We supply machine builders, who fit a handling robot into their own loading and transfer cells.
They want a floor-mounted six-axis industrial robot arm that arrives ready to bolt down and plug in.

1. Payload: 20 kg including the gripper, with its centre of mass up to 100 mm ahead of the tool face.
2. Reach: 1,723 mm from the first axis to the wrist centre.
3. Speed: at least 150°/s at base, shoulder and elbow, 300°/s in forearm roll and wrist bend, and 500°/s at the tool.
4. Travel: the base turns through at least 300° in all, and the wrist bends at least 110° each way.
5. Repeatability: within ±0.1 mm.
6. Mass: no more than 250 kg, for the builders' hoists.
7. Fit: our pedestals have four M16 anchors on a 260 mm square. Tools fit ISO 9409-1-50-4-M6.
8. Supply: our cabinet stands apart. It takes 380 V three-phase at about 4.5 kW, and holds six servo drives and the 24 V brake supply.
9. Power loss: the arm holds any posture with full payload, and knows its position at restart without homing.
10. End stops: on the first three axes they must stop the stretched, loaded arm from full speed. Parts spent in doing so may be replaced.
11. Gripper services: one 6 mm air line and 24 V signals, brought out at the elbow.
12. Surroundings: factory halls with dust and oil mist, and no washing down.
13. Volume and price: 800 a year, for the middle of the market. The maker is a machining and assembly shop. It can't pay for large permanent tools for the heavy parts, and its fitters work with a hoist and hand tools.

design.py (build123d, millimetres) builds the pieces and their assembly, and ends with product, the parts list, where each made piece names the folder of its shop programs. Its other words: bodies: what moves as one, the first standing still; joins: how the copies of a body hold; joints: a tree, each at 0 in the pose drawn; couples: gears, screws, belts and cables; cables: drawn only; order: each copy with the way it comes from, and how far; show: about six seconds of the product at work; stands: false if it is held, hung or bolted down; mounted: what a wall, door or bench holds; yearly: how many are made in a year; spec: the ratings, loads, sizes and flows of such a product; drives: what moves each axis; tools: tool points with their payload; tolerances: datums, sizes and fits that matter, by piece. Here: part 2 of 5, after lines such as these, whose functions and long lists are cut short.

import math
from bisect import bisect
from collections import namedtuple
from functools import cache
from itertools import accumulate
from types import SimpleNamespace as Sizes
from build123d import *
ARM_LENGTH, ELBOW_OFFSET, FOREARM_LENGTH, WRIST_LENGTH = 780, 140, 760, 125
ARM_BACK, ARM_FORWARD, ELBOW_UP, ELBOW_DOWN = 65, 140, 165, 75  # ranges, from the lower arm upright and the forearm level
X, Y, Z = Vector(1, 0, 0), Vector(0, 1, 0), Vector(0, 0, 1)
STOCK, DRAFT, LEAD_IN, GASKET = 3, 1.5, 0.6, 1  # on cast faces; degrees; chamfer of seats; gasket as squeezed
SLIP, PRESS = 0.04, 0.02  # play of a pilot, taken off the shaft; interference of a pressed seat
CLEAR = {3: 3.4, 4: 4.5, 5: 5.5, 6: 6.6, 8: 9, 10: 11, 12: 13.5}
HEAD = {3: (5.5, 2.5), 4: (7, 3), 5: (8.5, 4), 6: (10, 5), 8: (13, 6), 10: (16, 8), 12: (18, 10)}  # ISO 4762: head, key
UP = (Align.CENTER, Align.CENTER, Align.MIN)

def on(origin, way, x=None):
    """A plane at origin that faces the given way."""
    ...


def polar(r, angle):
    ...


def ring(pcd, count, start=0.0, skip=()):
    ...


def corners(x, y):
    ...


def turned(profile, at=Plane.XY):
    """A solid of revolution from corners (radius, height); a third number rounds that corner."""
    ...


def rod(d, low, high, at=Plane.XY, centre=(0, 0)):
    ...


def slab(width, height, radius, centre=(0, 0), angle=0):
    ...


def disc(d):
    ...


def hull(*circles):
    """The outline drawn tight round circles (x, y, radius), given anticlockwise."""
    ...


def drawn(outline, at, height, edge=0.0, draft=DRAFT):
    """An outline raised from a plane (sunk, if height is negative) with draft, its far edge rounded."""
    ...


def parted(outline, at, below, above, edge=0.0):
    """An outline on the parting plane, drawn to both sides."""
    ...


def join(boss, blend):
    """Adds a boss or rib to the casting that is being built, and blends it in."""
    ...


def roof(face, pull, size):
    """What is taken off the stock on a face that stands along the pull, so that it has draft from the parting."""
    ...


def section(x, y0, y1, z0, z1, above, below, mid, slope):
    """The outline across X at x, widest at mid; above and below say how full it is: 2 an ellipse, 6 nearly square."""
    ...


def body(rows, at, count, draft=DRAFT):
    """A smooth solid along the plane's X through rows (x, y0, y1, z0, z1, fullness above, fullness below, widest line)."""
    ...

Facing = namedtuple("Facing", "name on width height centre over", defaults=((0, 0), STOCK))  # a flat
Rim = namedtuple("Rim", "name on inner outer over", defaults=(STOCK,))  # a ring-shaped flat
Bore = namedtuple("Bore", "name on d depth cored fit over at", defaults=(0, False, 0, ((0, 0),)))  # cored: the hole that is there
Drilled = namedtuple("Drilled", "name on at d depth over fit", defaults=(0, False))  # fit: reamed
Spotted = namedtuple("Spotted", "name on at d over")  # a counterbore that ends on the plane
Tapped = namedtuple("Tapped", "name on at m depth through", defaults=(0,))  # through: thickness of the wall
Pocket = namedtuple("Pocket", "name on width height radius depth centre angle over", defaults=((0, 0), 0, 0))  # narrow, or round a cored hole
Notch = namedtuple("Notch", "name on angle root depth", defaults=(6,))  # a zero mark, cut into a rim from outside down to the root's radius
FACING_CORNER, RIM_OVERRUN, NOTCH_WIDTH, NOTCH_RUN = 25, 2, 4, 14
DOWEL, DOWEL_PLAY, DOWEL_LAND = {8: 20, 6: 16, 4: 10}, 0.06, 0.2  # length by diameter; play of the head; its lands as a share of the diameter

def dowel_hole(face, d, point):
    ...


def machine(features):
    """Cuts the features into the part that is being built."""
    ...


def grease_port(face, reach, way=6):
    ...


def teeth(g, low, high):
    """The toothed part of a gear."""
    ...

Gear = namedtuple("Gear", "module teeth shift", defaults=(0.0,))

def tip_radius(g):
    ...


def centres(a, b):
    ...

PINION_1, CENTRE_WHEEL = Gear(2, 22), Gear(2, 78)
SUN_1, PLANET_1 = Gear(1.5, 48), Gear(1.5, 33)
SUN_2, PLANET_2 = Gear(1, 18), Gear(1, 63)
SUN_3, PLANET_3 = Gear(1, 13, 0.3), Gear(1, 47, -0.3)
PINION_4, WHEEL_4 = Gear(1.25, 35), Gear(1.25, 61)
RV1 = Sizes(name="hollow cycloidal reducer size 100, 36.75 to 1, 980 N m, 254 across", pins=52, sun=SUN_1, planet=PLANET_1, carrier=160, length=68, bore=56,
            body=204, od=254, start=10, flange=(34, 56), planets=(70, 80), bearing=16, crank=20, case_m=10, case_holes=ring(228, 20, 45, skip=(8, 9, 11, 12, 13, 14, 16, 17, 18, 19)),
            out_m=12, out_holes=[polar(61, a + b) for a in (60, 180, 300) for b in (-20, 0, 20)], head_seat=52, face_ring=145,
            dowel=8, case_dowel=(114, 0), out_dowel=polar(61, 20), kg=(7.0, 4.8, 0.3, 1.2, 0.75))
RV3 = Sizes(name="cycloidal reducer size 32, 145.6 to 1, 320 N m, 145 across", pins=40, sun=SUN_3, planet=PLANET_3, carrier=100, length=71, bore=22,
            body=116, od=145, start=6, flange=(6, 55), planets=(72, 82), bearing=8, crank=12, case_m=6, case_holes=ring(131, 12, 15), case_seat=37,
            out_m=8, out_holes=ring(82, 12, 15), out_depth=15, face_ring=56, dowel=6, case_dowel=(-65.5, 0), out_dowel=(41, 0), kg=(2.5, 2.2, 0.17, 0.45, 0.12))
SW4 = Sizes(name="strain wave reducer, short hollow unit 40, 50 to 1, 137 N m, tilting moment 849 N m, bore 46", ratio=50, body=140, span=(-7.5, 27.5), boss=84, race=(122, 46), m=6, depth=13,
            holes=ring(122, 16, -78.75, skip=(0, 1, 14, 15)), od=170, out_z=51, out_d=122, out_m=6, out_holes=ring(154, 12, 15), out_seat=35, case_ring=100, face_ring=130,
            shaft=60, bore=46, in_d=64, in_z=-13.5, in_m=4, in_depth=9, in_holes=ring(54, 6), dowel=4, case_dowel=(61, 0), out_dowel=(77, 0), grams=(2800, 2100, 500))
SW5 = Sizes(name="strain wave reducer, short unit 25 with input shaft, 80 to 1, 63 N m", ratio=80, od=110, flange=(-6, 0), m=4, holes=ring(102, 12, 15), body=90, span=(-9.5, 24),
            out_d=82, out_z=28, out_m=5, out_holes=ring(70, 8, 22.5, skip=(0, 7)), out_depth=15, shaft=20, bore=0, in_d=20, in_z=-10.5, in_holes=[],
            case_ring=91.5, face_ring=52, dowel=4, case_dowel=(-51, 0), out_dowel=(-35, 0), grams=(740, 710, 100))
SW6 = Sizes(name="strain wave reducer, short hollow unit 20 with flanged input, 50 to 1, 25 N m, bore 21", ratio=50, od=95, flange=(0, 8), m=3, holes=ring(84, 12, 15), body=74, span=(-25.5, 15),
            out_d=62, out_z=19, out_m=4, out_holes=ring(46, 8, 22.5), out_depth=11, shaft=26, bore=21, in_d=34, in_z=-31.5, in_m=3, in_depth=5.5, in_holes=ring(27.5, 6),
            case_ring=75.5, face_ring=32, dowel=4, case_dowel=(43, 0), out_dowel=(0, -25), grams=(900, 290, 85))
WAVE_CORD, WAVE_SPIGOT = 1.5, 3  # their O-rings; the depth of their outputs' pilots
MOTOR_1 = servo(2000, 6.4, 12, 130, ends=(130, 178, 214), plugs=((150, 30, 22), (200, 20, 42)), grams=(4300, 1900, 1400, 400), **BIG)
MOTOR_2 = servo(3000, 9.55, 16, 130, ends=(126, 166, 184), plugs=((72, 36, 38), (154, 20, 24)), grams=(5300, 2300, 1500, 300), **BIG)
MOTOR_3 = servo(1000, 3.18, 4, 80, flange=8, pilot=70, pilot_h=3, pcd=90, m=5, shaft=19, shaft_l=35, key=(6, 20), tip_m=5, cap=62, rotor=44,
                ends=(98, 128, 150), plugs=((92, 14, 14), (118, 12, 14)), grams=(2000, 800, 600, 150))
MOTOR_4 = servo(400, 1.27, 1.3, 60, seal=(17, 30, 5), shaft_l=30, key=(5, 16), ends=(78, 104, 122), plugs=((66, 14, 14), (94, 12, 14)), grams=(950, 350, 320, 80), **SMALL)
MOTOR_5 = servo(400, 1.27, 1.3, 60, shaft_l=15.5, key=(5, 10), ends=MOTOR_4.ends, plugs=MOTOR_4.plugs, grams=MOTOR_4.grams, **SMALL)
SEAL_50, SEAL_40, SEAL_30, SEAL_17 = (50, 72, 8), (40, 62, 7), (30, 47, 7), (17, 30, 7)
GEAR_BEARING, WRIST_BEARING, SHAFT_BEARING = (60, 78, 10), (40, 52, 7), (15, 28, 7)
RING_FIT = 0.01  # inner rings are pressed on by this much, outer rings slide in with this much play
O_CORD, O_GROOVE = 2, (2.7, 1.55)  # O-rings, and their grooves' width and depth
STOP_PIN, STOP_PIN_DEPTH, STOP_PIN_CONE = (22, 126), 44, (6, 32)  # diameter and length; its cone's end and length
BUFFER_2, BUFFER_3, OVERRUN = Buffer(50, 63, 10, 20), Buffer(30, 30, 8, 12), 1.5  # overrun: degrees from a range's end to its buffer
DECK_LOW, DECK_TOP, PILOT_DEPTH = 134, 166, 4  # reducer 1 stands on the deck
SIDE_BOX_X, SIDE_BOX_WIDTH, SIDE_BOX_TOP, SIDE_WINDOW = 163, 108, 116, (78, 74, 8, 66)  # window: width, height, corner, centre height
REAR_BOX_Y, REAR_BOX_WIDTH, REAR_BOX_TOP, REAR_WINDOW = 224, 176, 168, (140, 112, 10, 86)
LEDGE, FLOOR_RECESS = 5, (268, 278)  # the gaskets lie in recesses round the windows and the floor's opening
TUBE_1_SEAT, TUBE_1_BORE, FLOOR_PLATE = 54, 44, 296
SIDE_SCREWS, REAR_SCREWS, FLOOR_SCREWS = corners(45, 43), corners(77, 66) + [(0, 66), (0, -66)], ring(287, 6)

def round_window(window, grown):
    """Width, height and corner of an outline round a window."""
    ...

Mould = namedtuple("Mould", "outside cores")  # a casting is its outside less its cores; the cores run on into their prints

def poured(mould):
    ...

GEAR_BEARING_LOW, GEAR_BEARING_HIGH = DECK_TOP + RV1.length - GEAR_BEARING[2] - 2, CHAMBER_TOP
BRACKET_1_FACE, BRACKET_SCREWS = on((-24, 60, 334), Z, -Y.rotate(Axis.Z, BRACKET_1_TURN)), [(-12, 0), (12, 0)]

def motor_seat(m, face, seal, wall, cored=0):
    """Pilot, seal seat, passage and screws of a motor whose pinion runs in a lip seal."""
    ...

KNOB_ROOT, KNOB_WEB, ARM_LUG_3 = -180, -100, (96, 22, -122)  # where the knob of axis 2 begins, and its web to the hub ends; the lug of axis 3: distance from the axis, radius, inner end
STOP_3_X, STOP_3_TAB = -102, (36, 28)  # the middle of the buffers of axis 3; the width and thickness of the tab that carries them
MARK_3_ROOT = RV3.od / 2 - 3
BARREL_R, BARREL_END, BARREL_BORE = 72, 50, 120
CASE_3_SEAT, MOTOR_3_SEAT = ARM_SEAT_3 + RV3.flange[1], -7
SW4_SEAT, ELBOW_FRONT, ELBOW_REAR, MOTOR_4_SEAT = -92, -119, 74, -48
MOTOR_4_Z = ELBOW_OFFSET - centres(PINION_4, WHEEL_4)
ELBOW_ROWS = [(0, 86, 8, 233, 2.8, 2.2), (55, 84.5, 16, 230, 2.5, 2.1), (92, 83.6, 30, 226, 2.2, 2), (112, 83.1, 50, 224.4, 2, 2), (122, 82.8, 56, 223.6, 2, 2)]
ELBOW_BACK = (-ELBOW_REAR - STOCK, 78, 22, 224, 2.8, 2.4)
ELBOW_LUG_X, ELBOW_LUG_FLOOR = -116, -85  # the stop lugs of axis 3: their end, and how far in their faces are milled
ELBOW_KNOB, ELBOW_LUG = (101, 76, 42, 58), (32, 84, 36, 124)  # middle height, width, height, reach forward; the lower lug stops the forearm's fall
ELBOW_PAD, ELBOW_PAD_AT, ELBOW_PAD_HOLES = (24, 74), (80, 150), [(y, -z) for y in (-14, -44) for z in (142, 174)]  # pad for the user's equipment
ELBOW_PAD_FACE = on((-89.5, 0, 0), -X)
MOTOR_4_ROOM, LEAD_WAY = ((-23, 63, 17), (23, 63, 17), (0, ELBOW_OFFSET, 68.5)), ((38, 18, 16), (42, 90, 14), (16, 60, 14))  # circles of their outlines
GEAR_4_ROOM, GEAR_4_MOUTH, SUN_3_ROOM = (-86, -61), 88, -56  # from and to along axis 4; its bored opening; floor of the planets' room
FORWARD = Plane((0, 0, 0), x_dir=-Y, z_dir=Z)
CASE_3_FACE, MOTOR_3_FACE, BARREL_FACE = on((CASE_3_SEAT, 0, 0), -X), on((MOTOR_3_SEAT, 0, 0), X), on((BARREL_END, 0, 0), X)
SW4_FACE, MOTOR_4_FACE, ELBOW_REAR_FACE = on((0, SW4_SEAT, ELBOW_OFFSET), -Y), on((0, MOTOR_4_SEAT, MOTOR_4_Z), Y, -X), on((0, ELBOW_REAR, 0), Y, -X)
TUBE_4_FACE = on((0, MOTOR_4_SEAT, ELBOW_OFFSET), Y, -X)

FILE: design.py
ELBOW_NOSE = SW4_FACE.offset(SW4_SEAT - ELBOW_FRONT)
MOTOR_COVER_SCREWS = ring(132, 6, 30)
REAR_COVER_SCREWS = [(side * x, z) for side in (1, -1) for x, z in ((55, 200), (67, 102), (52, 58))]
GREASE_3 = on((-66, BARREL_R, 0), Y)
GREASE_4 = [on((0, -72, 229), Z), on((0, -105, 41), Vector(0, -1, -1))]  # the gears of axis 4 are filled from above and drained under the nose
BRACKET_3_FACE = on((8, BARREL_R + 6, -14), Y)  # the harness is held on the barrel


def stop_3(angle, way):
    """The flat that a buffer meets when the lower arm points the given angle forward from the elbow's top."""
    heading, width, face = angle + 90, 30, STOP_3_TAB[1] / 2 + BUFFER_3.length
    centre = Vector(*polar(ARM_LUG_3[0] + 7, -heading)) + Vector(*polar(face - width / 2, -heading - way * 90))
    return Pocket("stop face", on((ELBOW_LUG_X, 0, 0), -X), 62, width, 9.5, ELBOW_LUG_FLOOR - ELBOW_LUG_X, tuple(centre)[:2], -heading, 1)


ELBOW_CUTS = [
    Rim("seat of reducer 3", CASE_3_FACE, RV3.body - 14, RV3.od + 5, CASE_3_SEAT - ELBOW_LUG_X),
    Bore("pilot of reducer 3", CASE_3_FACE, RV3.body, 30, RV3.body - 2 * STOCK, True),  # as deep as the planets run
    Tapped("case screws", CASE_3_FACE, RV3.case_holes, RV3.case_m, 14),
    dowel_hole(CASE_3_FACE, RV3.dowel, RV3.case_dowel),
    Notch("zero mark of axis 3", CASE_3_FACE, 0, MARK_3_ROOT),
    stop_3(180 + ELBOW_UP + OVERRUN, 1),
    stop_3(180 - ELBOW_DOWN - OVERRUN, -1),
    Spotted("seats for the user's equipment", ELBOW_PAD_FACE, ELBOW_PAD_HOLES, 14, STOCK + 1),
    Tapped("holes for the user's equipment", ELBOW_PAD_FACE, ELBOW_PAD_HOLES, 5, 9),
    Rim("seat of the motor cover", BARREL_FACE, BARREL_BORE - 10, 2 * BARREL_R + 6),
    Tapped("cover screws", BARREL_FACE, MOTOR_COVER_SCREWS, 4, 10),
    Rim("seat of motor 3", MOTOR_3_FACE, 20, BARREL_BORE - 6),
    *motor_seat(MOTOR_3, MOTOR_3_FACE, SEAL_30, 8, 30),
    Rim("front edge", ELBOW_NOSE, SW4.body - 15, SW4.od + 6),
    Bore("pilot of reducer 4", ELBOW_NOSE, SW4.body, SW4_SEAT - ELBOW_FRONT, GEAR_4_MOUTH - 2 * STOCK, True),
    Bore("mouth of the gear room", SW4_FACE, GEAR_4_MOUTH, GEAR_4_ROOM[0] - SW4_SEAT + 3, GEAR_4_MOUTH - 2 * STOCK),
    Drilled("reducer screws", SW4_FACE, SW4.holes, CLEAR[SW4.m], MOTOR_4_SEAT - SW4_SEAT + STOCK + 1),
    dowel_hole(SW4_FACE, SW4.dowel, SW4.case_dowel),
    Notch("zero mark of axis 4", ELBOW_NOSE, 180, SW4.od / 2 - 5),
    Facing("seat of the rear cover", ELBOW_REAR_FACE, 170, 230, (0, 124)),
    Tapped("cover screws", ELBOW_REAR_FACE, REAR_COVER_SCREWS, 4, 10),
    Tapped("bracket screws", BRACKET_3_FACE, BRACKET_SCREWS, 5, 10),
    Pocket("seat of motor 4", MOTOR_4_FACE, MOTOR_4.frame + 6, MOTOR_4.frame + 6, 9.5, 0, over=STOCK + 2),
    Bore("pilot of motor 4", MOTOR_4_FACE, MOTOR_4.pilot, 14, MOTOR_4.pilot - 2 * STOCK, True),
    Tapped("motor screws", MOTOR_4_FACE, ring(MOTOR_4.pcd, 4, 45), MOTOR_4.m, 7),
    Rim("seat of the reducer's screws", TUBE_4_FACE, 16, 134),
    Bore("seal seat", TUBE_4_FACE, SEAL_30[1], SEAL_30[2] + 1, 28, True),
    Bore("tube passage", TUBE_4_FACE.offset(-SEAL_30[2] - 1), SEAL_30[0] + 6, 6, 28),
    *grease_port(GREASE_3, 22),
]
ELBOW_PORTS = [*grease_port(GREASE_4[0], 49), *grease_port(GREASE_4[1], 30)]


def elbow_row(s, half, low, high, above, below, inset=0):
    return s, inset - half, half - inset, low + inset, high - inset, above, below, ELBOW_OFFSET


@cache
def elbow_mould():
    side = on((0, 0, 0), Y, -X)  # the parting
    with BuildPart() as outside:
        add(body([elbow_row(*row) for row in ELBOW_ROWS], FORWARD, 14, 0))
        add(body([elbow_row(*ELBOW_BACK), elbow_row(*ELBOW_ROWS[0])], FORWARD, 2, 0))
        join(rod(2 * BARREL_R, CASE_3_SEAT - 2 * STOCK, BARREL_END + STOCK, on((0, 0, 0), X)) - roof(CASE_3_FACE, Y, 2 * BARREL_R + 4), 3)
        for z, width, height, reach in (ELBOW_KNOB, ELBOW_LUG):
            add(drawn(slab(width, height, 0.4 * height, (-ELBOW_LUG_X - width / 2, z)), side, -reach, 9))
        add(drawn(slab(50, 28, 9, (-BRACKET_3_FACE.origin.X, BRACKET_3_FACE.origin.Z)), side, BRACKET_3_FACE.origin.Y, 1))
        add(parted(slab(*ELBOW_PAD, 5, ELBOW_PAD_AT), side, 62, 2, 1))
    with BuildPart() as room:
        pilot = RV3.body / 2 - STOCK
        add(turned([(0, -120), (pilot, -120), (pilot, SUN_3_ROOM, 4), (26, SUN_3_ROOM), (22, -26), (15, -26), (15, MOTOR_3_SEAT + STOCK), (BARREL_BORE / 2, MOTOR_3_SEAT + STOCK), (BARREL_BORE / 2, BARREL_END + STOCK), (BARREL_R + 4, BARREL_END + STOCK),
                    (BARREL_R + 4, 95), (0, 95)], on((0, 0, 0), X)))
        extrude(side.offset(MOTOR_4_SEAT + STOCK) * hull(*MOTOR_4_ROOM), 150)
        add([rod(86, 39, 100, side, (0, MOTOR_4_Z)), *[rod(32, MOTOR_4_SEAT + STOCK, 100, side, (x, MOTOR_4_Z + z)) for x, z in ring(MOTOR_4.pcd, 4, 45)[2:]]])  # for the tools at the pilot and the lower screws
        add([rod(tip_radius(g) * 2 + gap, *GEAR_4_ROOM, side, (0, z)) for g, gap, z in ((PINION_4, 13, MOTOR_4_Z), (WHEEL_4, 12, ELBOW_OFFSET))])
        add(turned([(0, 10), (GEAR_4_MOUTH / 2 - STOCK, 10), (GEAR_4_MOUTH / 2 - STOCK, -STOCK), (SW4.body / 2 - STOCK, -STOCK), (SW4.body / 2 - STOCK, -60), (0, -60)], side.shift_origin((0, 0, ELBOW_OFFSET)).offset(SW4_SEAT)))
        add(rod(MOTOR_4.pilot - 2 * STOCK, -70, -40, side, (0, MOTOR_4_Z)))
        add(rod(28, -70, -40, side, (0, ELBOW_OFFSET)))
        extrude(on((12, 0, 0), X) * hull(*LEAD_WAY), 32)  # for the leads of motor 3
    return Mould(outside.part, [room.part])


def make_elbow_housing():
    with BuildPart() as elbow:
        add(poured(elbow_mould()))
        machine(ELBOW_CUTS + ELBOW_PORTS)
    return elbow.part


# ---------------------------------------------------------------- forearm
FOREARM_SEAT, TUBE_4_SEAT = SW4.out_z - SW4_SEAT, 32  # distance forward of axis 3; diameter
# distance forward, half the height, half the width before the sides are flattened, fullness
FOREARM_ROWS = [(136, 85, 85, 2), (163, 83.5, 83.5, 2), (205, 75.5, 75.3, 2), (270, 65, 64.5, 2), (355, 59, 58, 2.05), (420, 62, 69, 3), (480, 65.5, 82, 5), (620, 66, 82, 5), (745, 66, 82, 5)]
FOREARM_ROOM = [(159, 68, 68, 2), (205, 66, 66, 2), (270, 57, 56.5, 2), (355, 51, 50, 2.05), (420, 53.5, 50, 3.6), (480, 56.5, 50, 7), (622, 57, 50, 7)]
ROOM_END = (642, 38, 49, 7)  # the hollow draws in behind the throat's slopes
FORK_R, CHEEK_OUT, CHEEK_IN, CHEEK_BOSS, THROAT, THROAT_HOLE = 65, 59, 52.5, 40, 110, 70
SW5_SEAT, BELT_5, BELT_6 = 52, 600, 450  # belts: pitch lengths
PULLEY_TEETH, BELT_PITCH, BELT_WIDTH = 24, 5, 9
MOTOR_WINDOW, PLATE_SCREWS, ENCODER_HOLE = (68, 80, 7), corners(41, 30), 62  # each motor's encoder ends in a hole in the far cheek, under the cover
CLAMP_BACK, CLAMP_Z, CLAMP_WINDOW, CLAMP_SCREWS = 298, 23, (34, 33, 4), [(-7, 0), (7, 0)]  # the bracket of the wrist leads reaches in through the right cheek
ACROSS_FOREARM = Plane((0, 0, 0), x_dir=-Y, z_dir=X)


def belt_span(length):
    return (length - PULLEY_TEETH * BELT_PITCH) / 2


def cheek(side, x=CHEEK_OUT, back=0):
    """A plane on the left (-1) or right (1) side of the fork, on axis 5; its x points to the elbow."""
    return on((side * x, back - FOREARM_LENGTH, 0), X * side, Y)


SIDES = ((-1, BELT_5), (1, BELT_6))
EAR_R, EAR, EAR_ANGLES = 63, 11, (120, 180, 240)  # ears hold each cover's nose down, outside the flanges on axis 5: distance from the axis, width
NOSE_SCREWS, EDGE_SCREWS = [polar(EAR_R, a) for a in EAR_ANGLES], [(back, z) for back in (62, 150, 238) for z in (-54.5, 54.5)] + [(328, 0)]
SIDE_COVER_SCREWS = NOSE_SCREWS + EDGE_SCREWS
CAP_SCREWS = ring(102, 6, 30)
FOREARM_FACE = on((0, -FOREARM_SEAT, 0), Y)
FOREARM_FLOOR = FOREARM_FACE.offset(-WAVE_SPIGOT - 0.2)
MARK_5, MARK_5_ROOT = (16, 69), 64.5  # the pip on the left cheek: width, top
MARK_4 = (32, 24, 87)  # the pad of the zero mark on the root's left side: length, height, top
USER_FACE, USER_HOLES = on((-61, -305, 0), -X), [(0, -17), (0, 17)]
FOREARM_CUTS = [
    *[f for side, belt in SIDES for f in (
        Facing("side", cheek(side), 490, 150, (165, 0)),
        Bore("room for the flange", cheek(side), SW5.od + 2, CHEEK_OUT - SW5_SEAT, SW5.body - 2 * STOCK),
        Bore("seat on axis 5", cheek(side, SW5_SEAT), SW5.body, SW5_SEAT - CHEEK_BOSS + 1, SW5.body - 2 * STOCK, True),
        Tapped("flange screws", cheek(side, SW5_SEAT), SW5.holes if side < 0 else CAP_SCREWS, SW5.m, 0, SW5_SEAT - CHEEK_BOSS),
        Tapped("motor plate screws", cheek(side, back=belt_span(belt)), PLATE_SCREWS, 5, 0, 11),
        Tapped("cover screws", cheek(side), EDGE_SCREWS[2:-1], 4, 8),
        Tapped("cover screws", cheek(side), NOSE_SCREWS, 4, 0, CHEEK_OUT - CHEEK_IN),
        Tapped("cover screws", cheek(side), EDGE_SCREWS[:2] + EDGE_SCREWS[-1:], 4, 0, 9.5))],
    Tapped("bracket screws", cheek(1, back=CLAMP_BACK), [(x, CLAMP_Z) for x, _ in CLAMP_SCREWS], 5, 0, 10),
    Spotted("pads for the user's equipment", USER_FACE, USER_HOLES, 20, STOCK),
    Tapped("holes for the user's equipment", USER_FACE, USER_HOLES, 5, 6),
    dowel_hole(cheek(-1, SW5_SEAT), SW5.dowel, (-SW5.case_dowel[0], 0)),
    Notch("zero mark of axis 5", cheek(-1), -90, MARK_5_ROOT, CHEEK_OUT - CHEEK_IN + 1),
    Rim("seat on reducer 4", FOREARM_FACE, 0, SW4.od + 6, 2 * STOCK),
    Bore("pilot of reducer 4", FOREARM_FACE, SW4.out_d, WAVE_SPIGOT + 0.2, 0, True),
    Bore("seat of the cable tube", FOREARM_FLOOR, TUBE_4_SEAT, 15, 0, True),
    Tapped("reducer screws", FOREARM_FACE, SW4.out_holes, SW4.out_m, 16),
    dowel_hole(FOREARM_FACE, SW4.dowel, SW4.out_dowel),
    Notch("zero mark of axis 4", FOREARM_FACE, 180, SW4.od / 2 - 3),
]


def forearm_rows(rows):
    return [(s, -high, high, -wide, wide, full, full, 0) for s, high, wide, full in rows]


@cache
def forearm_mould():
    nose = [(FOREARM_LENGTH + FORK_R * math.sin(math.radians(a)), FORK_R * math.cos(math.radians(a)), 82, 5) for a in (10, 26, 42, 56, 68, 77, 84)]
    with BuildPart() as outside:
        add(body(forearm_rows(FOREARM_ROWS + nose), ACROSS_FOREARM, 48, 1.2))
        add(roof(FOREARM_FACE, X, SW4.od + 10), mode=Mode.SUBTRACT)
        for side in (-1, 1):
            extrude(cheek(side, CHEEK_OUT + STOCK) * slab(490, 150, FACING_CORNER, (165, 0)), 30, mode=Mode.SUBTRACT)
        add([turned([(0, -12), (8.5, -12), (7.5, 2), (0, 2)], USER_FACE).moved(Pos(0, 0, z)) for _, z in USER_HOLES])
        add(drawn(slab(MARK_5[0], 20, 3, (0, 10 - MARK_5[1])), cheek(-1, 0), CHEEK_OUT + STOCK - 0.5))
        add(drawn(slab(*MARK_4[:2], 5, (FOREARM_LENGTH - FOREARM_SEAT + STOCK - MARK_4[0] / 2, 0)), cheek(-1, 0), MARK_4[2], 1))
        add([half for p in NOSE_SCREWS for half in parted(Pos(*p) * disc(EAR + 4), cheek(1, 0), CHEEK_OUT + STOCK - 0.5, CHEEK_OUT + STOCK - 0.5)])
    with BuildPart() as room:
        add(body(forearm_rows(FOREARM_ROOM), ACROSS_FOREARM, 20, 0))
        add(body(forearm_rows([FOREARM_ROOM[-1], ROOM_END]), ACROSS_FOREARM, 2, 0))
        with BuildSketch(cheek(1, -CHEEK_IN)) as gap:  # the fork; its throat slopes to clear the wrist's nose
            Polygon((-90, -90), (THROAT + 42, -90), (THROAT, -40), (THROAT, 40), (THROAT + 42, 90), (-90, 90), align=None)
        extrude(amount=2 * CHEEK_IN)
        for side, belt in SIDES:
            add(turned([(0, 0), (FORK_R - 6, 0), (FORK_R - 5, 14), (0, 14)], cheek(side, CHEEK_BOSS)), mode=Mode.SUBTRACT)
            add(rod(SW5.body - 2 * STOCK, -10, 55, cheek(side, CHEEK_BOSS)))
            extrude(cheek(side, 20, belt_span(belt)) * slab(*MOTOR_WINDOW[:2], 6, (0, MOTOR_WINDOW[2])), 65)
            add(rod(ENCODER_HOLE, 0, 65, cheek(-side, 20, belt_span(belt))))
        extrude(cheek(1, 20, CLAMP_BACK) * slab(*CLAMP_WINDOW), 65)
        add(rod(THROAT_HOLE, FOREARM_LENGTH - THROAT - 20, FOREARM_LENGTH - THROAT + 5, on((0, 0, 0), -Y)))
    return Mould(outside.part, [room.part])


def make_forearm():
    with BuildPart() as forearm:
        add(poured(forearm_mould()))
        machine(FOREARM_CUTS)
    return forearm.part


# ---------------------------------------------------------------- wrist
WRIST_R, WRIST_HALF, NOSE_R, NOSE_START = 61, 36.5, 49, 62
WRIST_SEAT, OUTPUT_5_SEAT, SW6_SEAT, TRUNNION_PILOT = 27, SW5_SEAT - SW5.out_z, 94, 46  # the seats of the trunnion and of reducers 5 and 6
SW6_FACE = on((0, -SW6_SEAT, 0), -Y)
GREASE_6 = [on(Z * way * WRIST_R, Z * way) for way in (1, -1)]  # fill and drain of the mitre gears
MARK_6_ROOT = NOSE_R - 2.5


def wrist_side(side, x=WRIST_SEAT):
    return on((side * x, 0, 0), X * side, -Y)


WRIST_CUTS = [
    *[Rim("side", wrist_side(side, WRIST_HALF), 60, 2 * WRIST_R + 2) for side in (-1, 1)],
    *[Bore("recess", wrist_side(side, WRIST_HALF), SW5.body + 4, WRIST_HALF - seat - 3, TRUNNION_PILOT - 2 * STOCK, False, STOCK + 1) for side, seat in ((-1, OUTPUT_5_SEAT), (1, WRIST_SEAT))],
    Bore("pilot of reducer 5", wrist_side(-1, OUTPUT_5_SEAT + 3), SW5.out_d, 3, TRUNNION_PILOT - 2 * STOCK, True),
    Bore("seat of the trunnion", wrist_side(1, WRIST_SEAT + 3), SW5.out_d + 4, 3, TRUNNION_PILOT - 2 * STOCK),
    Bore("groove of the O-ring", wrist_side(1), TRUNNION_PILOT + 2 * O_GROOVE[0], O_GROOVE[1], TRUNNION_PILOT - 2 * STOCK),
    Bore("pilot of the trunnion", wrist_side(1, WRIST_SEAT - O_GROOVE[1]), TRUNNION_PILOT, 14, TRUNNION_PILOT - 2 * STOCK, True),  # it runs out into the mitres' room
    dowel_hole(wrist_side(-1, OUTPUT_5_SEAT), SW5.dowel, SW5.out_dowel),
    Notch("zero mark of axis 5", wrist_side(-1, WRIST_HALF), 90, WRIST_R - 4),
    Drilled("reducer screws", wrist_side(1), SW5.out_holes, CLEAR[SW5.out_m], 2 * WRIST_SEAT + 1),
    Rim("seat of reducer 6", SW6_FACE, 56, 2 * NOSE_R + 6),
    Bore("pilot of reducer 6", SW6_FACE, SW6.body, 26.5, SW6.body - 2 * STOCK, True),
    Tapped("reducer screws", SW6_FACE, SW6.holes, SW6.m, 9),
    dowel_hole(SW6_FACE, SW6.dowel, SW6.case_dowel),
    Notch("zero mark of axis 6", SW6_FACE, 90, MARK_6_ROOT),
]
WRIST_PORTS = [f for face in GREASE_6 for f in grease_port(face, WRIST_R - 17)]


@cache
def wrist_mould():
    with BuildPart() as outside:
        wide = WRIST_HALF + STOCK
        add(turned([(0, -wide), (WRIST_R - 1.2, -wide), (WRIST_R, 0), (WRIST_R - 1.2, wide), (0, wide)], on((0, 0, 0), X)))
        join(turned([(0, 30), (WRIST_HALF - 1, 30), (WRIST_HALF - 0.5, NOSE_START - 1), (NOSE_R, NOSE_START + 5, 3), (NOSE_R, SW6_SEAT + 2 * STOCK), (0, SW6_SEAT + 2 * STOCK)], on((0, 0, 0), -Y))
            - roof(SW6_FACE, X, 2 * NOSE_R + 4), 2)
    with BuildPart() as room:
        add(rod(TRUNNION_PILOT - 2 * STOCK, -60, 60, on((0, 0, 0), X)))
        pilot = SW6.body / 2 - STOCK
        add(turned([(0, 0), (19, 0), (19, 45), (26, 54), (26, 66), (pilot, 69), (pilot, 120), (0, 120)], on((0, 0, 0), -Y)))
    return Mould(outside.part, [room.part])


def make_wrist_body():
    with BuildPart() as wrist:
        add(poured(wrist_mould()))
        machine(WRIST_CUTS + WRIST_PORTS)
    return wrist.part


# ---------------------------------------------------------------- moulded covers and their gaskets
COVER_WALL, SCALLOP = 2.5, 4.8
SCALLOP_ROOT, SCALLOP_FLOOR = 1.5, 1  # radii of a screw's well: where it meets the shell inside, and round its seat
REAR_COVER_LIP = 2  # where the wells break through the rear cover's outside
# Gaskets are closed-cell foam, squeezed by a third. A cover's screws clamp brass sleeves that are pressed into it, and not the plastic
GASKET_SHEET, GASKET_WEB, LIMITER, LIMITER_GRIP = 1.5, 3.5, (4.4, 6, COVER_WALL + GASKET), 0.08
GASKET_SETBACK = 0.5  # from the edge of a cover, where its gate leaves a stub
SIDE_COVER_HEIGHT, SIDE_COVER = 22.5, ((0, 61), (262, 61), (304, 34))  # circles of its outline: distance behind axis 5, radius
MOTOR_COVER_LENGTH, REAR_COVER_DEPTH = 122, 26
GLAND_AT, GLAND_M, GLAND_FLATS, GLAND_HEIGHT, GLAND_THREAD = (0, 142), 40, 50, 30, 12
OUTLETS_AT, OUTLET_HOLE = ((17, 182), (-17, 182)), 14.5


def scallops(screws, outward, grow):
    """Open wells down to the screws' seats; grown by the wall, the steel that they keep out of the room."""
    reach = lambda p: Vector(*p) + outward(p) * 16
    return [(hull((*p, SCALLOP + grow), (reach(p).X, reach(p).Y, SCALLOP + 2 + grow))) for p in screws]


def cover_mould(outer, inner, screws, outward, height, holes=(), lip=0):
    with BuildPart() as outside:
        add(outer)
        with BuildPart(mode=Mode.PRIVATE) as wells:
            add([drawn(well, Plane.XY.offset(COVER_WALL), height, draft=-1) for well in scallops(screws, outward, 0)])
            fillet(wells.edges().group_by(Axis.Z)[0], SCALLOP_FLOOR)
        add(wells.part, mode=Mode.SUBTRACT)
        if lip:
            fillet(outside.edges(Select.NEW), lip)
    with BuildPart() as room:
        add(inner)
        add([drawn(well, Plane.XY.offset(-2), height + 4, draft=-1) for well in scallops(screws, outward, COVER_WALL)], mode=Mode.SUBTRACT)
        fillet(room.edges(Select.NEW).filter_by(lambda e: e.bounding_box().max.Z > 0), SCALLOP_ROOT)
    pins = [rod(LIMITER[1] - LIMITER_GRIP, -1, COVER_WALL + 0.5, centre=p) for p in screws] + [rod(d, height - 6, height + 0.5, centre=p) for p, d in holes]
    return Mould(outside.part, [room.part, *pins])


def side_cover_outline(inset, shorten=0):
    (x0, r0), (x1, r1), (x2, r2) = SIDE_COVER
    middle = (x1 - 0.6 * shorten, 0, r1 - inset)
    return hull((x0, 0, r0 - inset), middle, (x2 - shorten, 0, r2 - inset), middle)


def from_centre_line(p):
    return Vector(0, math.copysign(1, p[1])) if p in EDGE_SCREWS[:-1] else radially(p)


@cache
def side_cover_mould():
    def shape(wall):
        height, rows = SIDE_COVER_HEIGHT - wall, []
        for angle in (0, 12, 24, 36, 48, 60, 72, 84):
            rise = math.sin(math.radians(angle)) / math.sin(math.radians(84))
            z = rise * height - (not angle) * bool(wall)
            rows.append(side_cover_outline(wall + 2 * rise + (13 - wall) * (1 - math.cos(math.radians(angle))), 22 * rise).outer_wire().moved(Pos(0, 0, z)))
        return Solid.make_loft(rows)
    ears = [drawn(slab(2 * EAR, EAR, EAR / 2 - 0.5, (EAR_R - EAR / 2, 0)).rotate(Axis.Z, a), Plane.XY, COVER_WALL) for a in EAR_ANGLES]
    return cover_mould([shape(0), *ears], shape(COVER_WALL), SIDE_COVER_SCREWS, from_centre_line, SIDE_COVER_HEIGHT)


def make_side_cover():
    return poured(side_cover_mould())


def radially(p):
    return Vector(*p).normalized()


@cache
def motor_cover_mould():
    def shape(wall):
        r, end = BARREL_R - 0.5 - wall, MOTOR_COVER_LENGTH - wall
        return turned([(0, -bool(wall)), (r, -bool(wall)), (r - 2, 40, 200), (r - 13, end - 3, 20 - wall), (0, end)])
    return cover_mould(shape(0), shape(COVER_WALL), MOTOR_COVER_SCREWS, radially, MOTOR_COVER_LENGTH)


def make_motor_cover():
    return poured(motor_cover_mould())


def from_axis_4(p):
    return (Vector(*p) - Vector(0, ELBOW_OFFSET - 14)).normalized()


def rear_cover_outline(inset):
    return Face(on((0, 0, 0), Y, Z) * section(*elbow_row(0, *ELBOW_BACK[1:], inset), 0))


@cache
def rear_cover_mould():
    def shape(wall, angles):
        depth, rows = REAR_COVER_DEPTH - wall, []
        for angle in angles:
            rise = math.sin(math.radians(angle)) / math.sin(math.radians(angles[-1]))
            outline = rear_cover_outline(wall + 2 * rise + (14 - wall) * (1 - math.cos(math.radians(angle))))
            rows.append(outline.outer_wire().moved(Pos(0, 0, rise * depth - (not angle) * bool(wall))))
        return Solid.make_loft(rows)
    outer, inner = shape(0, range(0, 90, 12)), shape(COVER_WALL, range(0, 91, 10))  # inside, the sides run into the floor without a crease
    holes = [(GLAND_AT, GLAND_M + 0.4), *[(p, OUTLET_HOLE) for p in OUTLETS_AT]]
    return cover_mould(outer, inner, REAR_COVER_SCREWS, from_axis_4, REAR_COVER_DEPTH, holes, REAR_COVER_LIP)


def make_rear_cover():
    return poured(rear_cover_mould())


def gasket(outer, inner, screws, outward):
    """It passes inside each screw, in a notch round that screw's sleeve."""
    r = LIMITER[1] / 2 + 0.15
    with BuildPart() as sheet:
        with BuildSketch():
            add(inner)
            with Locations(screws):
                Circle(r + GASKET_WEB, mode=Mode.SUBTRACT)
            window = faces().sort_by(SortBy.AREA)[-1]
            add(outer, mode=Mode.REPLACE)
            add([window, *[hull((*p, r), (*tuple(Vector(*p) + outward(p) * 16)[:2], r + 1)) for p in screws]], mode=Mode.SUBTRACT)
        extrude(amount=GASKET_SHEET, dir=Z)
    return sheet.part


def make_side_gasket():
    return gasket(side_cover_outline(GASKET_SETBACK), side_cover_outline(4.6), SIDE_COVER_SCREWS, from_centre_line)


def make_motor_cover_gasket():
    return gasket(disc(2 * BARREL_R - 1), disc(BARREL_BORE + 1), MOTOR_COVER_SCREWS, radially)


def make_rear_gasket():
    return gasket(rear_cover_outline(GASKET_SETBACK), rear_cover_outline(7), REAR_COVER_SCREWS, from_axis_4)


# ---------------------------------------------------------------- sheet steel
CONNECTOR_PLATE, BATTERY_COVER, FLOOR_SHEET = (170, 146, 4), (102, 98, 3), 2
# Bulkhead housings of size 16 B and 6 B, 43 wide; their hoods are 58 over the levers. Length of flange, of screw pitch and of cut-out; rows of contacts
Connector = namedtuple("Connector", "at flange pitch cutout rows")
CONNECTORS, CONNECTOR_WIDTH = (Connector((-42, 0), 113, 103, 82, 8), Connector((44, 18), 80, 70, 48, 5)), Connector(None, 43, 32, 35, 4)
CONNECTOR_SCREWS = [(c.at[0] + x, c.at[1] + y) for c in CONNECTORS for x, y in corners(CONNECTOR_WIDTH.pitch / 2, c.pitch / 2)]
INLETS_AT, EARTH_AT = ((33, -36), (56, -36)), (0, 36)
BOARD, BOARD_AT, BOARD_SCREWS, SPACER = (68, 30, 1.6), (0, 16), corners(29.5, 10.5), 5
BOARD_WASHER = (3.2, 7, 0.5)
BOARD_CORNER, BOARD_HOLE, BOARD_IN, BOARD_OUT = 2, 3.2, (-27, 0), (8, -9)  # the headers of the first cell (the second's is opposite) and of the encoders
HOLDER, HOLDER_AT, HOLDER_SCREWS = (56, 32, 12.5), (0, -16.5), [(-12, 0), (12, 0)]

MOTOR_PLATE, SLOT_TRAVEL = (98, 74, 4), 4
BRACKET_SHEET, BRACKET_WIDTH, BRACKET_FOOT, BRACKET_HEIGHT, BRACKET_CORNER = 3, 42, (-14, 9), 58, 5
CLIP_BORE, CLIP_HEIGHT, CLIP_BAND, CLIP_TAB, CLIP_REACH = 24, 26, 2, 1.6, 11  # reach: from the bore to the screw
CLIP_SCREW = CLIP_HEIGHT + CLIP_BORE / 2 + CLIP_REACH
BASE_BRACKET_AT, BASE_BRACKET_LENGTH, BASE_CLIP_SCREW, BASE_CLIP_BORE = (0, -33), 116, (-13, 106), 27  # inside the connector plate
WRIST_CLIP_BORE = 14
WRIST_CLIP_SCREW = (-7.5, CHEEK_OUT + BRACKET_SHEET - WRIST_CLIP_BORE / 2 - CLIP_REACH)  # the clip's ring lies on axis 4
Bracket = namedtuple("Bracket", "width height screws hole")
HARNESS_BRACKET = Bracket(BRACKET_WIDTH, BRACKET_HEIGHT, BRACKET_SCREWS, (0, CLIP_SCREW))
BASE_BRACKET = Bracket(BRACKET_WIDTH, BASE_BRACKET_LENGTH, BRACKET_SCREWS, BASE_CLIP_SCREW)
FOREARM_BRACKET = Bracket(28, WRIST_CLIP_SCREW[1] + 8, CLAMP_SCREWS, WRIST_CLIP_SCREW)


def shifted(points, *by):
    return [(x + u, y + v) for u, v in by for x, y in points]


def plate(size, holes=(), tapped=(), cutouts=()):
    """A flat plate with holes (points, diameter), tapped holes (points, size) and other openings."""
    with BuildPart() as sheet:
        with BuildSketch():
            RectangleRounded(size[0], size[1], 6)
            for points, d in (*holes, *tapped):
                with Locations(points):
                    Circle(d / 2, mode=Mode.SUBTRACT)
            for opening in cutouts:
                add(opening, mode=Mode.SUBTRACT)
        extrude(amount=size[2])
    return sheet.part


TAPPED_SHEET = {
    "Connector plate": [(CONNECTOR_SCREWS, 4), (shifted(BRACKET_SCREWS, BASE_BRACKET_AT), 5), ([EARTH_AT], 6)],
    "Battery cover": [(shifted(BOARD_SCREWS, BOARD_AT) + shifted(HOLDER_SCREWS, HOLDER_AT), 3)],
    "Motor plate": [(ring(MOTOR_5.pcd, 4, 45), MOTOR_5.m)],
}


def make_connector_plate():
    return plate(CONNECTOR_PLATE, [(REAR_SCREWS, CLEAR[5]), (INLETS_AT, OUTLET_HOLE)], TAPPED_SHEET["Connector plate"], [slab(CONNECTOR_WIDTH.cutout, c.cutout, 3, c.at) for c in CONNECTORS])


def frame_gasket(outer, inner):
    with BuildPart() as sheet:
        with BuildSketch():
            add(outer)
            add(inner, mode=Mode.SUBTRACT)
        extrude(amount=GASKET_SHEET, dir=Z)
    return sheet.part


def window_gasket(window):
    return frame_gasket(slab(*round_window(window, LEDGE - 0.3)), slab(*window[:3]))


def make_connector_gasket():
    return window_gasket(REAR_WINDOW)


def make_battery_cover():
    return plate(BATTERY_COVER, [(SIDE_SCREWS, CLEAR[5])], TAPPED_SHEET["Battery cover"])


def make_battery_gasket():
    return window_gasket(SIDE_WINDOW)


def make_floor_gasket():
    return frame_gasket(disc(FLOOR_RECESS[1] - 0.6), disc(FLOOR_RECESS[0]))


def make_floor_plate():
    with BuildPart() as sheet:
        with BuildSketch():
            Circle(FLOOR_PLATE / 2)
            with Locations(FLOOR_SCREWS):
                Circle(CLEAR[5] / 2, mode=Mode.SUBTRACT)
        extrude(amount=FLOOR_SHEET)
    return sheet.part


def make_motor_plate():
    with BuildSketch() as slots:  # the plate slides to tension the belt
        with Locations(shifted(PLATE_SCREWS, (0, 0))):
            SlotCenterToCenter(SLOT_TRAVEL - 1, CLEAR[5])
    bays = [Pos(way * (belt_span(BELT_5) - belt_span(BELT_6)), 0) * disc(ENCODER_HOLE) for way in (-1, 1)]  # for the other motor's encoder
    return plate(MOTOR_PLATE, [([(0, 0)], MOTOR_5.pilot + 0.3)], TAPPED_SHEET["Motor plate"], [*slots.faces(), *bays])


def angle_bracket(width, height, screws, hole):
    t, (back, toe) = BRACKET_SHEET, BRACKET_FOOT
    with BuildPart() as bracket:
        with BuildSketch(Plane.YZ) as angle:
            Polygon((toe, 0), (toe, t), (back + t, t), (back + t, height), (back, height), (back, 0), align=None)
            fillet(angle.vertices().sort_by_distance((back + t, t))[0], t)
            fillet(angle.vertices().sort_by_distance((back, 0))[0], 2 * t)
        extrude(amount=width / 2, both=True)
        fillet(bracket.edges().filter_by(Axis.Y).group_by(Axis.Z)[-1] + bracket.edges().filter_by(Axis.Z).group_by(Axis.Y)[-1], BRACKET_CORNER)
        with Locations(screws):
            Hole(CLEAR[5] / 2)
        with Locations(on((hole[0], back, hole[1]), -Y)):
            Hole(CLEAR[5] / 2, t)
    return bracket.part


def make_harness_bracket():
    return angle_bracket(*HARNESS_BRACKET)


def make_base_bracket():
    return angle_bracket(*BASE_BRACKET)


def make_forearm_bracket():
    return angle_bracket(*FOREARM_BRACKET)


def make_battery_board():
    with BuildPart() as board:
        with BuildSketch():
            RectangleRounded(*BOARD[:2], BOARD_CORNER)
            with Locations(BOARD_SCREWS):
                Circle(BOARD_HOLE / 2, mode=Mode.SUBTRACT)
        extrude(amount=BOARD[2])
    return board.part


# outside and inside: (diameter, from, to) in order along the axis, a web has diameter 0; cuts: milled and drilled afterwards; cone: (diameter, length) of a taper at the high end
Turned = namedtuple("Turned", "outside inside gears keyway cuts cone", defaults=((), (), None, (), None))
Keyseat = namedtuple("Keyseat", "d width middle length")  # in a shaft, on +x
EDGE = 0.5  # chamfer of turned edges


def key_depth(width):
    return 0.6 * width  # DIN 6885: in the shaft


def keyway_to(d, width):
    return d / 2 - key_depth(width) + width + 0.2


def stepped(steps, inside=False, cone=None):
    """The corners of a stepped outline, its convex edges chamfered."""
    points, way = [], -1 if inside else 1
    for k, (d, a, b) in enumerate(steps):
        r = d / 2
        first, last = k == 0 or way * (d - steps[k - 1][0]) > 3 * EDGE, k == len(steps) - 1 or way * (d - steps[k + 1][0]) > 3 * EDGE
        points += ([(r - way * EDGE, a), (r, a + EDGE)] if first and d else [(r, a)]) + ([(r, b - EDGE), (r - way * EDGE, b)] if last and d else [(r, b)])
    if cone:
        points[-2:] = [(r, b - cone[1]), (cone[0] / 2, b)]
    return points


def lathe_piece(t):
    low, high = t.outside[0][1], t.outside[-1][2]
    with BuildPart() as piece:
        add(turned([*stepped(t.outside, cone=t.cone), *(stepped(t.inside, True)[::-1] if t.inside else [(0, high), (0, low)])]))
        for g, a, b in t.gears:
            add(rod(2 * tip_radius(g) + 2, a - 0.01, b + 0.01) - teeth(g, a - 1, b + 1), mode=Mode.SUBTRACT)
        if t.keyway:
            d, width, a, b = t.keyway
            with Locations((0, 0, a)):
                Box(keyway_to(d, width), width, b - a, align=(Align.MIN, Align.CENTER, Align.MIN), mode=Mode.SUBTRACT)
        for f in t.cuts:
            if isinstance(f, Keyseat):
                add(keyseat(f), mode=Mode.SUBTRACT)
            else:
                machine([f])
    return piece.part


def key_plane(f):
    return on((f.d / 2 - key_depth(f.width), 0, f.middle), X, Z)


def keyseat(f, height=None):
    with BuildPart() as slot:
        with BuildSketch(key_plane(f)):
            SlotOverall(f.length, f.width)
        extrude(amount=height or f.width + 2)
    return slot.part


def tip(g):
    return 2 * tip_radius(g)


KEYWAY_RELIEF = (3, 0.5)  # a blind keyway ends in a groove, where the slotting tool's chips break off: width, depth beyond the keyway


def pinion(m, g, sleeve, steps):
    """An input pinion: keyed on the motor's shaft, which bottoms in it, and held by an axial screw. Heights count from the motor's flange."""
    start, end = m.pilot_h + 1, steps[-1][1]
    outside = [(d, a, b) for (d, b), a in zip([sleeve, *steps], [start, sleeve[1], *[b for _, b in steps]])]
    toothed = next(s for s in outside if s[0] == tip(g))
    bore, keyed, (wide, deep) = m.shaft + PRESS, start + m.key[1] + 5, KEYWAY_RELIEF
    inside = [(bore, start, keyed), (2 * (keyway_to(m.shaft, m.key[0]) + deep), keyed, keyed + wide), (bore, keyed + wide, m.shaft_l), (CLEAR[m.tip_m], m.shaft_l, end)]
    return Turned(outside, inside, [(g, *toothed[1:])], (m.shaft, m.key[0], start, keyed))


INPUT_1 = pinion(MOTOR_1, PINION_1, (SEAL_50[0], 18), [(38, 35), (tip(PINION_1), 52), (36, 61)])
INPUT_2 = pinion(MOTOR_2, SUN_2, (SEAL_40[0], 60), [(24, 74), (15, 90), (tip(SUN_2), 106)])
INPUT_3 = pinion(MOTOR_3, SUN_3, (SEAL_30[0], 38), [(10.5, 57), (tip(SUN_3), 69)])
INPUT_4 = pinion(MOTOR_4, PINION_4, (26, 17), [(tip(PINION_4), 29), (24, 33)])
GEAR_TOP = GEAR_BEARING_HIGH + GEAR_BEARING[2]
JOURNALS_1 = (GEAR_BEARING[0] - RING_FIT, GEAR_BEARING[0] + RING_FIT)  # the lower one slides into the bearing that comes in the reducer
GEAR_SHOULDER, GEAR_HUB, GEAR_BORE, SUN_SPAN, WHEEL_SPAN = GEAR_BEARING_LOW + GEAR_BEARING[2], 65, 53, (235, 247), (268, 282)
CENTRE_GEAR = Turned([(JOURNALS_1[0], GEAR_BEARING_LOW, GEAR_SHOULDER), (GEAR_HUB, GEAR_SHOULDER, SUN_SPAN[0]), (tip(SUN_1), *SUN_SPAN), (GEAR_HUB, SUN_SPAN[1], WHEEL_SPAN[0]), (tip(CENTRE_WHEEL), *WHEEL_SPAN),
                      (GEAR_HUB, WHEEL_SPAN[1], GEAR_BEARING_HIGH), (JOURNALS_1[1], GEAR_BEARING_HIGH, GEAR_TOP)], [(GEAR_BORE, GEAR_BEARING_LOW, GEAR_TOP)], [(SUN_1, *SUN_SPAN), (CENTRE_WHEEL, *WHEEL_SPAN)])
GEAR_4_SPAN = (-25, -16)
GEAR_4_FACE = on((0, 0, GEAR_4_SPAN[0]), -Z)
GEAR_4 = Turned([(tip(WHEEL_4), *GEAR_4_SPAN), (SW4.in_d + 7, GEAR_4_SPAN[1], SW4.in_z + 3)], [(SW4.bore - 1, GEAR_4_SPAN[0], SW4.in_z), (SW4.in_d + SLIP, SW4.in_z, SW4.in_z + 3)], [(WHEEL_4, *GEAR_4_SPAN)],
                cuts=[Drilled("screw holes", GEAR_4_FACE, SW4.in_holes, CLEAR[SW4.in_m], 13)])
TUBE_1_SPAN, TUBE_4_SPAN = (DECK_LOW, 310.5), (-13, 106)  # tube 4: from the floor of the forearm's pilot backward
BUSH_1, BUSH_4, BUSH_LIP = (36, TUBE_1_BORE, 48, 14), (18, 24, 27, 10), 2  # nylon bushes in the tubes' mouths: bore, seat, lip, length of the seat
TUBE_1_FIT, TUBE_1_GROOVE = TUBE_1_SEAT + 0.06, (DECK_TOP - 10, DECK_TOP - 10 + O_GROOVE[0])
TUBE_1 = Turned([(TUBE_1_FIT, TUBE_1_SPAN[0], TUBE_1_GROOVE[0]), (TUBE_1_SEAT - 2 * O_GROOVE[1], *TUBE_1_GROOVE), (TUBE_1_FIT, TUBE_1_GROOVE[1], DECK_TOP),
                 (RV1.bore + 2, DECK_TOP, DECK_TOP + 3), (SEAL_50[0], DECK_TOP + 3, TUBE_1_SPAN[1])], [(TUBE_1_BORE, *TUBE_1_SPAN)], cone=(46.4, 5))  # the cones lead into the lip seals, DIN 3760
TUBE_4 = Turned([(TUBE_4_SEAT + 0.05, TUBE_4_SPAN[0], 0), (35, 0, 1.5), (SEAL_30[0], 1.5, TUBE_4_SPAN[1])], [(BUSH_4[1], *TUBE_4_SPAN)], cone=(27.3, 4))
PIN_1 = Turned([(STOP_PIN[0] + 2 * PRESS, 0, STOP_PIN[1])], cone=STOP_PIN_CONE)
PULLEY_IN, PULLEY_RIM, PULLEY_OUT, PULLEY_OD, PULLEY_FLANGE, PULLEY_GROOVE = 3.5, 5.5, 16, 37.05, 43, (3.4, 2.2)  # from the motor's flange; HTD 5M
PULLEY = Turned([(19, PULLEY_IN, PULLEY_IN + 0.5), (PULLEY_FLANGE, PULLEY_IN + 0.5, PULLEY_RIM), (PULLEY_OD, PULLEY_RIM, PULLEY_OUT)], [(MOTOR_5.shaft + PRESS, PULLEY_IN, PULLEY_OUT)],
                keyway=(MOTOR_5.shaft, MOTOR_5.key[0], PULLEY_IN, PULLEY_OUT))
PULLEY_TIP = 0.5  # radius of the teeth's corners, ISO 13050 H5M
RIM_SHEET = 1.5
PULLEY_SEAT, SHAFT_END = CHEEK_OUT + PULLEY_IN, CHEEK_OUT + MOTOR_5.shaft_l
MITRE, MITRE_BACK, MITRE_FACE, MITRE_BORE = Gear(1.5, 20), 24, 6, 10
MITRE_HUB_R, SET_SCREW, SET_SCREW_AT = 11, (3, 4), 21  # the set screw bears on the key
MITRE_KEY, PULLEY_KEY = Keyseat(MITRE_BORE, 3, 18.5, 8), Keyseat(MOTOR_5.shaft, 5, SHAFT_END - 6, 10)
# Each mitre gear stands on a pack of shims, which the fitter makes up between 0.3 and 1.7 in steps of 0.05 until the heels lie flush and the backlash is right.
SHIM = (MITRE_BORE, 16, 1)
MITRE_SEAT = (MITRE_BORE - SLIP / 2, 13, MITRE_BACK + SHIM[2])
# Along the belt shaft: lip seal, collar, inner bearing, spacer, outer bearing and pulley. The pulley's screw clamps both inner rings and the spacer against the collar.
# A wave washer pushes the outer bearing's sliding ring outward, and so keeps the inner bearing, which takes the mitre's thrust, on its shoulder in the trunnion.
SEAL_17_BACK, COLLAR, WAVE_WASHER = 33, (19, 32, 34), Sizes(bore=23, od=27.6, sheet=0.3, fitted=1.4, free=3.4)
INNER_BEARING, OUTER_BEARING = COLLAR[2], PULLEY_SEAT - SHAFT_BEARING[2]
SPACER_AT, WAVE_WASHER_AT, JOURNAL_END = INNER_BEARING + SHAFT_BEARING[2], OUTER_BEARING - WAVE_WASHER.fitted, PULLEY_SEAT - 1
SEAL_TRACK, JOURNAL = (SEAL_17[0], MITRE_SEAT[2], COLLAR[1]), (SHAFT_BEARING[0] + RING_FIT, INNER_BEARING, JOURNAL_END)
BELT_SHAFT = Turned([MITRE_SEAT, SEAL_TRACK, COLLAR, JOURNAL, (MOTOR_5.shaft, JOURNAL_END, SHAFT_END)],
                    cuts=[MITRE_KEY, PULLEY_KEY, Tapped("pulley screw", on((0, 0, SHAFT_END), Z), [(0, 0)], 4, 10)])
SPACER_LENGTH = OUTER_BEARING - SPACER_AT
SHAFT_SPACER = Turned([(COLLAR[0], 0, SPACER_LENGTH)], [(SHAFT_BEARING[0] + 0.1, 0, SPACER_LENGTH)])
COUPLING = SW6_SEAT + SW6.in_z
MITRE_SHAFT_FACE = on((0, 0, COUPLING - 6), -Z)
MITRE_GROOVE, MITRE_SHAFT_END = (COUPLING + 4, COUPLING + 4 + O_GROOVE[0]), COUPLING + 10  # its spigot centres it in the wave generator, and seals that bore
MITRE_SHAFT = Turned([MITRE_SEAT, (SHIM[1], MITRE_SEAT[2], COUPLING - 6), (SW6.in_d + 2, COUPLING - 6, COUPLING), (SW6.bore - SLIP / 2, COUPLING, MITRE_GROOVE[0]),
                      (SW6.bore - 2 * O_GROOVE[1], *MITRE_GROOVE), (SW6.bore - SLIP / 2, MITRE_GROOVE[1], MITRE_SHAFT_END)],
                     cuts=[MITRE_KEY, Drilled("screw holes", on((0, 0, COUPLING), Z), SW6.in_holes, CLEAR[SW6.in_m], 7)])
TRUNNION_END, SEAL_17_SEAT, INNER_SEAT, OUTER_SEAT = (x - WRIST_SEAT for x in (PULLEY_SEAT, SEAL_17_BACK, SPACER_AT, WAVE_WASHER_AT))
TRUNNION = Turned([(TRUNNION_PILOT - SLIP, -6, 0), (SW5.out_d + 2, 0, 6), (44, 6, 17), (WRIST_BEARING[0] + RING_FIT, 17, TRUNNION_END)],
                  [(SEAL_17[1], -6, SEAL_17_SEAT), (SHAFT_BEARING[1] + RING_FIT, SEAL_17_SEAT, INNER_SEAT), (24, INNER_SEAT, OUTER_SEAT), (SHAFT_BEARING[1] + RING_FIT, OUTER_SEAT, TRUNNION_END)],
                  cuts=[Drilled("screw holes", on((0, 0, 0), -Z), SW5.out_holes, CLEAR[SW5.out_m], 7), Notch("way to the set screw", on((0, 0, -6), -Z), 180, 12, 2.5)])
BEARING_CAP = Turned([(SW5.body - 2 * SLIP, -11, 0), (SW5.od, 0, 6)], [(WRIST_BEARING[1] + RING_FIT, -11, -0.7), (48.5, -0.7, 6)], cuts=[Drilled("screw holes", on((0, 0, 6), Z), CAP_SCREWS, CLEAR[SW5.m], 7)])
NOSE_RING_SEAT, NOSE_RING_END = 13, SW6.out_z - 0.5
NOSE_RING = Turned([(2 * NOSE_R, 0.5, NOSE_RING_END)], [(SW6.od + 0.3, 0.5, SW6.flange[1]), (SW6.body + 0.2, SW6.flange[1], NOSE_RING_END)],
                   cuts=[Spotted("counterbores", on((0, 0, NOSE_RING_SEAT), Z), SW6.holes, 6.5, 6), Drilled("screw holes", on((0, 0, NOSE_RING_SEAT), Z), SW6.holes, CLEAR[SW6.m], 5.5)])
FLANGE_FACE, FLANGE_SEAT = WRIST_LENGTH - SW6_SEAT, 26
TOOL_FACE = on((0, 0, FLANGE_FACE), Z)
SPIGOT, RECESS, PILOT_HEIGHT, TOOL_PIN = 63, 31.5, 6, (6, (0, 25))  # ISO 9409-1-50-4-M6: h8, H7 and H7
SHOULDER_FACE = TOOL_FACE.offset(-PILOT_HEIGHT)
TOOL_FLANGE = Turned([(72, SW6.out_z - 3, SW6.out_z), (2 * NOSE_R, SW6.out_z, FLANGE_FACE - PILOT_HEIGHT), (SPIGOT, FLANGE_FACE - PILOT_HEIGHT, FLANGE_FACE)],
                     [(SW6.out_d + SLIP, SW6.out_z - 3, SW6.out_z), (0, SW6.out_z, FLANGE_FACE - PILOT_HEIGHT), (RECESS, FLANGE_FACE - PILOT_HEIGHT, FLANGE_FACE)],
                     cuts=[Spotted("counterbores", on((0, 0, FLANGE_SEAT), Z), SW6.out_holes, 7.6, 6), Drilled("screw holes", on((0, 0, FLANGE_SEAT), Z), SW6.out_holes, CLEAR[SW6.out_m], 8),
                           Tapped("tool screws", TOOL_FACE, ring(50, 4, 45), 6, 0, FLANGE_FACE - SW6.out_z), Drilled("pin hole", TOOL_FACE, [TOOL_PIN[1]], TOOL_PIN[0], PILOT_HEIGHT, fit=True),
                           Drilled("dowel hole", TOOL_FACE, [SW6.out_dowel], SW6.dowel - PRESS, FLANGE_FACE - SW6.out_z + 1, fit=True), Notch("zero mark of axis 6", SHOULDER_FACE, 90, MARK_6_ROOT, 7)])


def make_pinion_1():
    return lathe_piece(INPUT_1)


def make_pinion_2():
    return lathe_piece(INPUT_2)


def make_pinion_3():
    return lathe_piece(INPUT_3)


def make_pinion_4():
    return lathe_piece(INPUT_4)


def make_centre_gear():
    return lathe_piece(CENTRE_GEAR)


def make_gear_4():
    return lathe_piece(GEAR_4)


def make_cable_tube_1():
    return lathe_piece(TUBE_1)


def make_cable_tube_4():
    return lathe_piece(TUBE_4)


def make_stop_pin():
    return lathe_piece(PIN_1)


def make_belt_shaft():
    return lathe_piece(BELT_SHAFT)


def make_shaft_spacer():
    return lathe_piece(SHAFT_SPACER)


def make_mitre_shaft():
    return lathe_piece(MITRE_SHAFT)


def make_trunnion():
    return lathe_piece(TRUNNION)


def make_bearing_cap():
    return lathe_piece(BEARING_CAP)


def make_nose_ring():
    return lathe_piece(NOSE_RING)


def make_tool_flange():
    return lathe_piece(TOOL_FLANGE)


def make_pulley():
    width, depth = PULLEY_GROOVE
    with BuildPart() as pulley:
        add(lathe_piece(PULLEY))
        with BuildSketch(Plane.XY.offset(PULLEY_RIM)) as grooves:
            Circle(PULLEY_FLANGE / 2)
            Circle(PULLEY_OD / 2, mode=Mode.SUBTRACT)
            with PolarLocations(PULLEY_OD / 2 - depth + width / 2, PULLEY_TEETH):
                Circle(width / 2)
            fillet(grooves.vertices().filter_by(lambda v: math.isclose(math.hypot(v.X, v.Y), PULLEY_OD / 2, abs_tol=0.01)), PULLEY_TIP)
        extrude(amount=PULLEY_OUT, mode=Mode.SUBTRACT)
    return pulley.part


def make_pulley_rim():
    with BuildPart() as rim:
        Cylinder(PULLEY_FLANGE / 2, RIM_SHEET, align=UP)
        Hole(CLEAR[4] / 2)
    return rim.part




def groove(bore, z, way, cord=O_CORD):
    width, depth = (v * cord / O_CORD for v in O_GROOVE)
    r = (bore + cord) / 2
    return turned([(r - width / 2, z), (r + width / 2, z), (r + width / 2, z + way * depth), (r - width / 2, z + way * depth)])


def dowel_socket(unit, point, z):
    """The reamed hole for a dowel, in a reducer's face at z."""
    return rod(unit.dowel, z - DOWEL[unit.dowel] / 2 - 1, z + DOWEL[unit.dowel] / 2 + 1, centre=point)


def make_o_ring(bore, cord=O_CORD):
    with BuildPart() as seal:
        Torus((bore + cord) / 2, cord / 2)
    return seal.part


def crank_places(rv):
    return ring(2 * centres(rv.sun, rv.planet), 3)


def rv_levels(rv):
    """Where the front bearing begins, the discs begin and end, and the rear bearing ends."""
    return 0.36 * rv.length - rv.bearing, 0.36 * rv.length, 0.68 * rv.length, 0.68 * rv.length + rv.bearing


def rv_posts(rv):
    return [(p, 22) for p in rv.out_holes] if rv is RV1 else [(p, 0.2 * rv.carrier) for p in ring(0.62 * rv.carrier, 3, 60)]


def make_reducer_case(rv):
    (a, _, _, b), (low, high), end = rv_levels(rv), rv.flange, rv.length + (rv is RV1)
    lip, race = rv.carrier / 2 + 0.3, (rv.carrier + rv.bearing) / 2
    front = [(rv.body / 2 - 1, rv.start), (rv.body / 2, rv.start + 1), (rv.body / 2, low)] if low > rv.start else []
    with BuildPart() as case:
        add(turned([(lip, rv.start), *front, (rv.od / 2 - 1, low), (rv.od / 2, low + 1), (rv.od / 2, high - 1), (rv.od / 2 - 1, high), ((rv.body - SLIP) / 2, high), ((rv.body - SLIP) / 2, end - 1),
                    (rv.body / 2 - 1, end), (lip, end), (lip, b), (race, b), (race, a), (lip, a)]))
        add([groove(rv.body + 2, high, -1), dowel_socket(rv, rv.case_dowel, high)], mode=Mode.SUBTRACT)
        with Locations(Plane.XY.offset(high)), Locations(rv.case_holes):
            Hole((rv.case_m if rv is RV1 else CLEAR[rv.case_m]) / 2, high - low)
        if rv is RV3:
            add([rod(HEAD[rv.case_m][0] + 1, 0, rv.case_seat, centre=p) for p in rv.case_holes], mode=Mode.SUBTRACT)
    return case.part
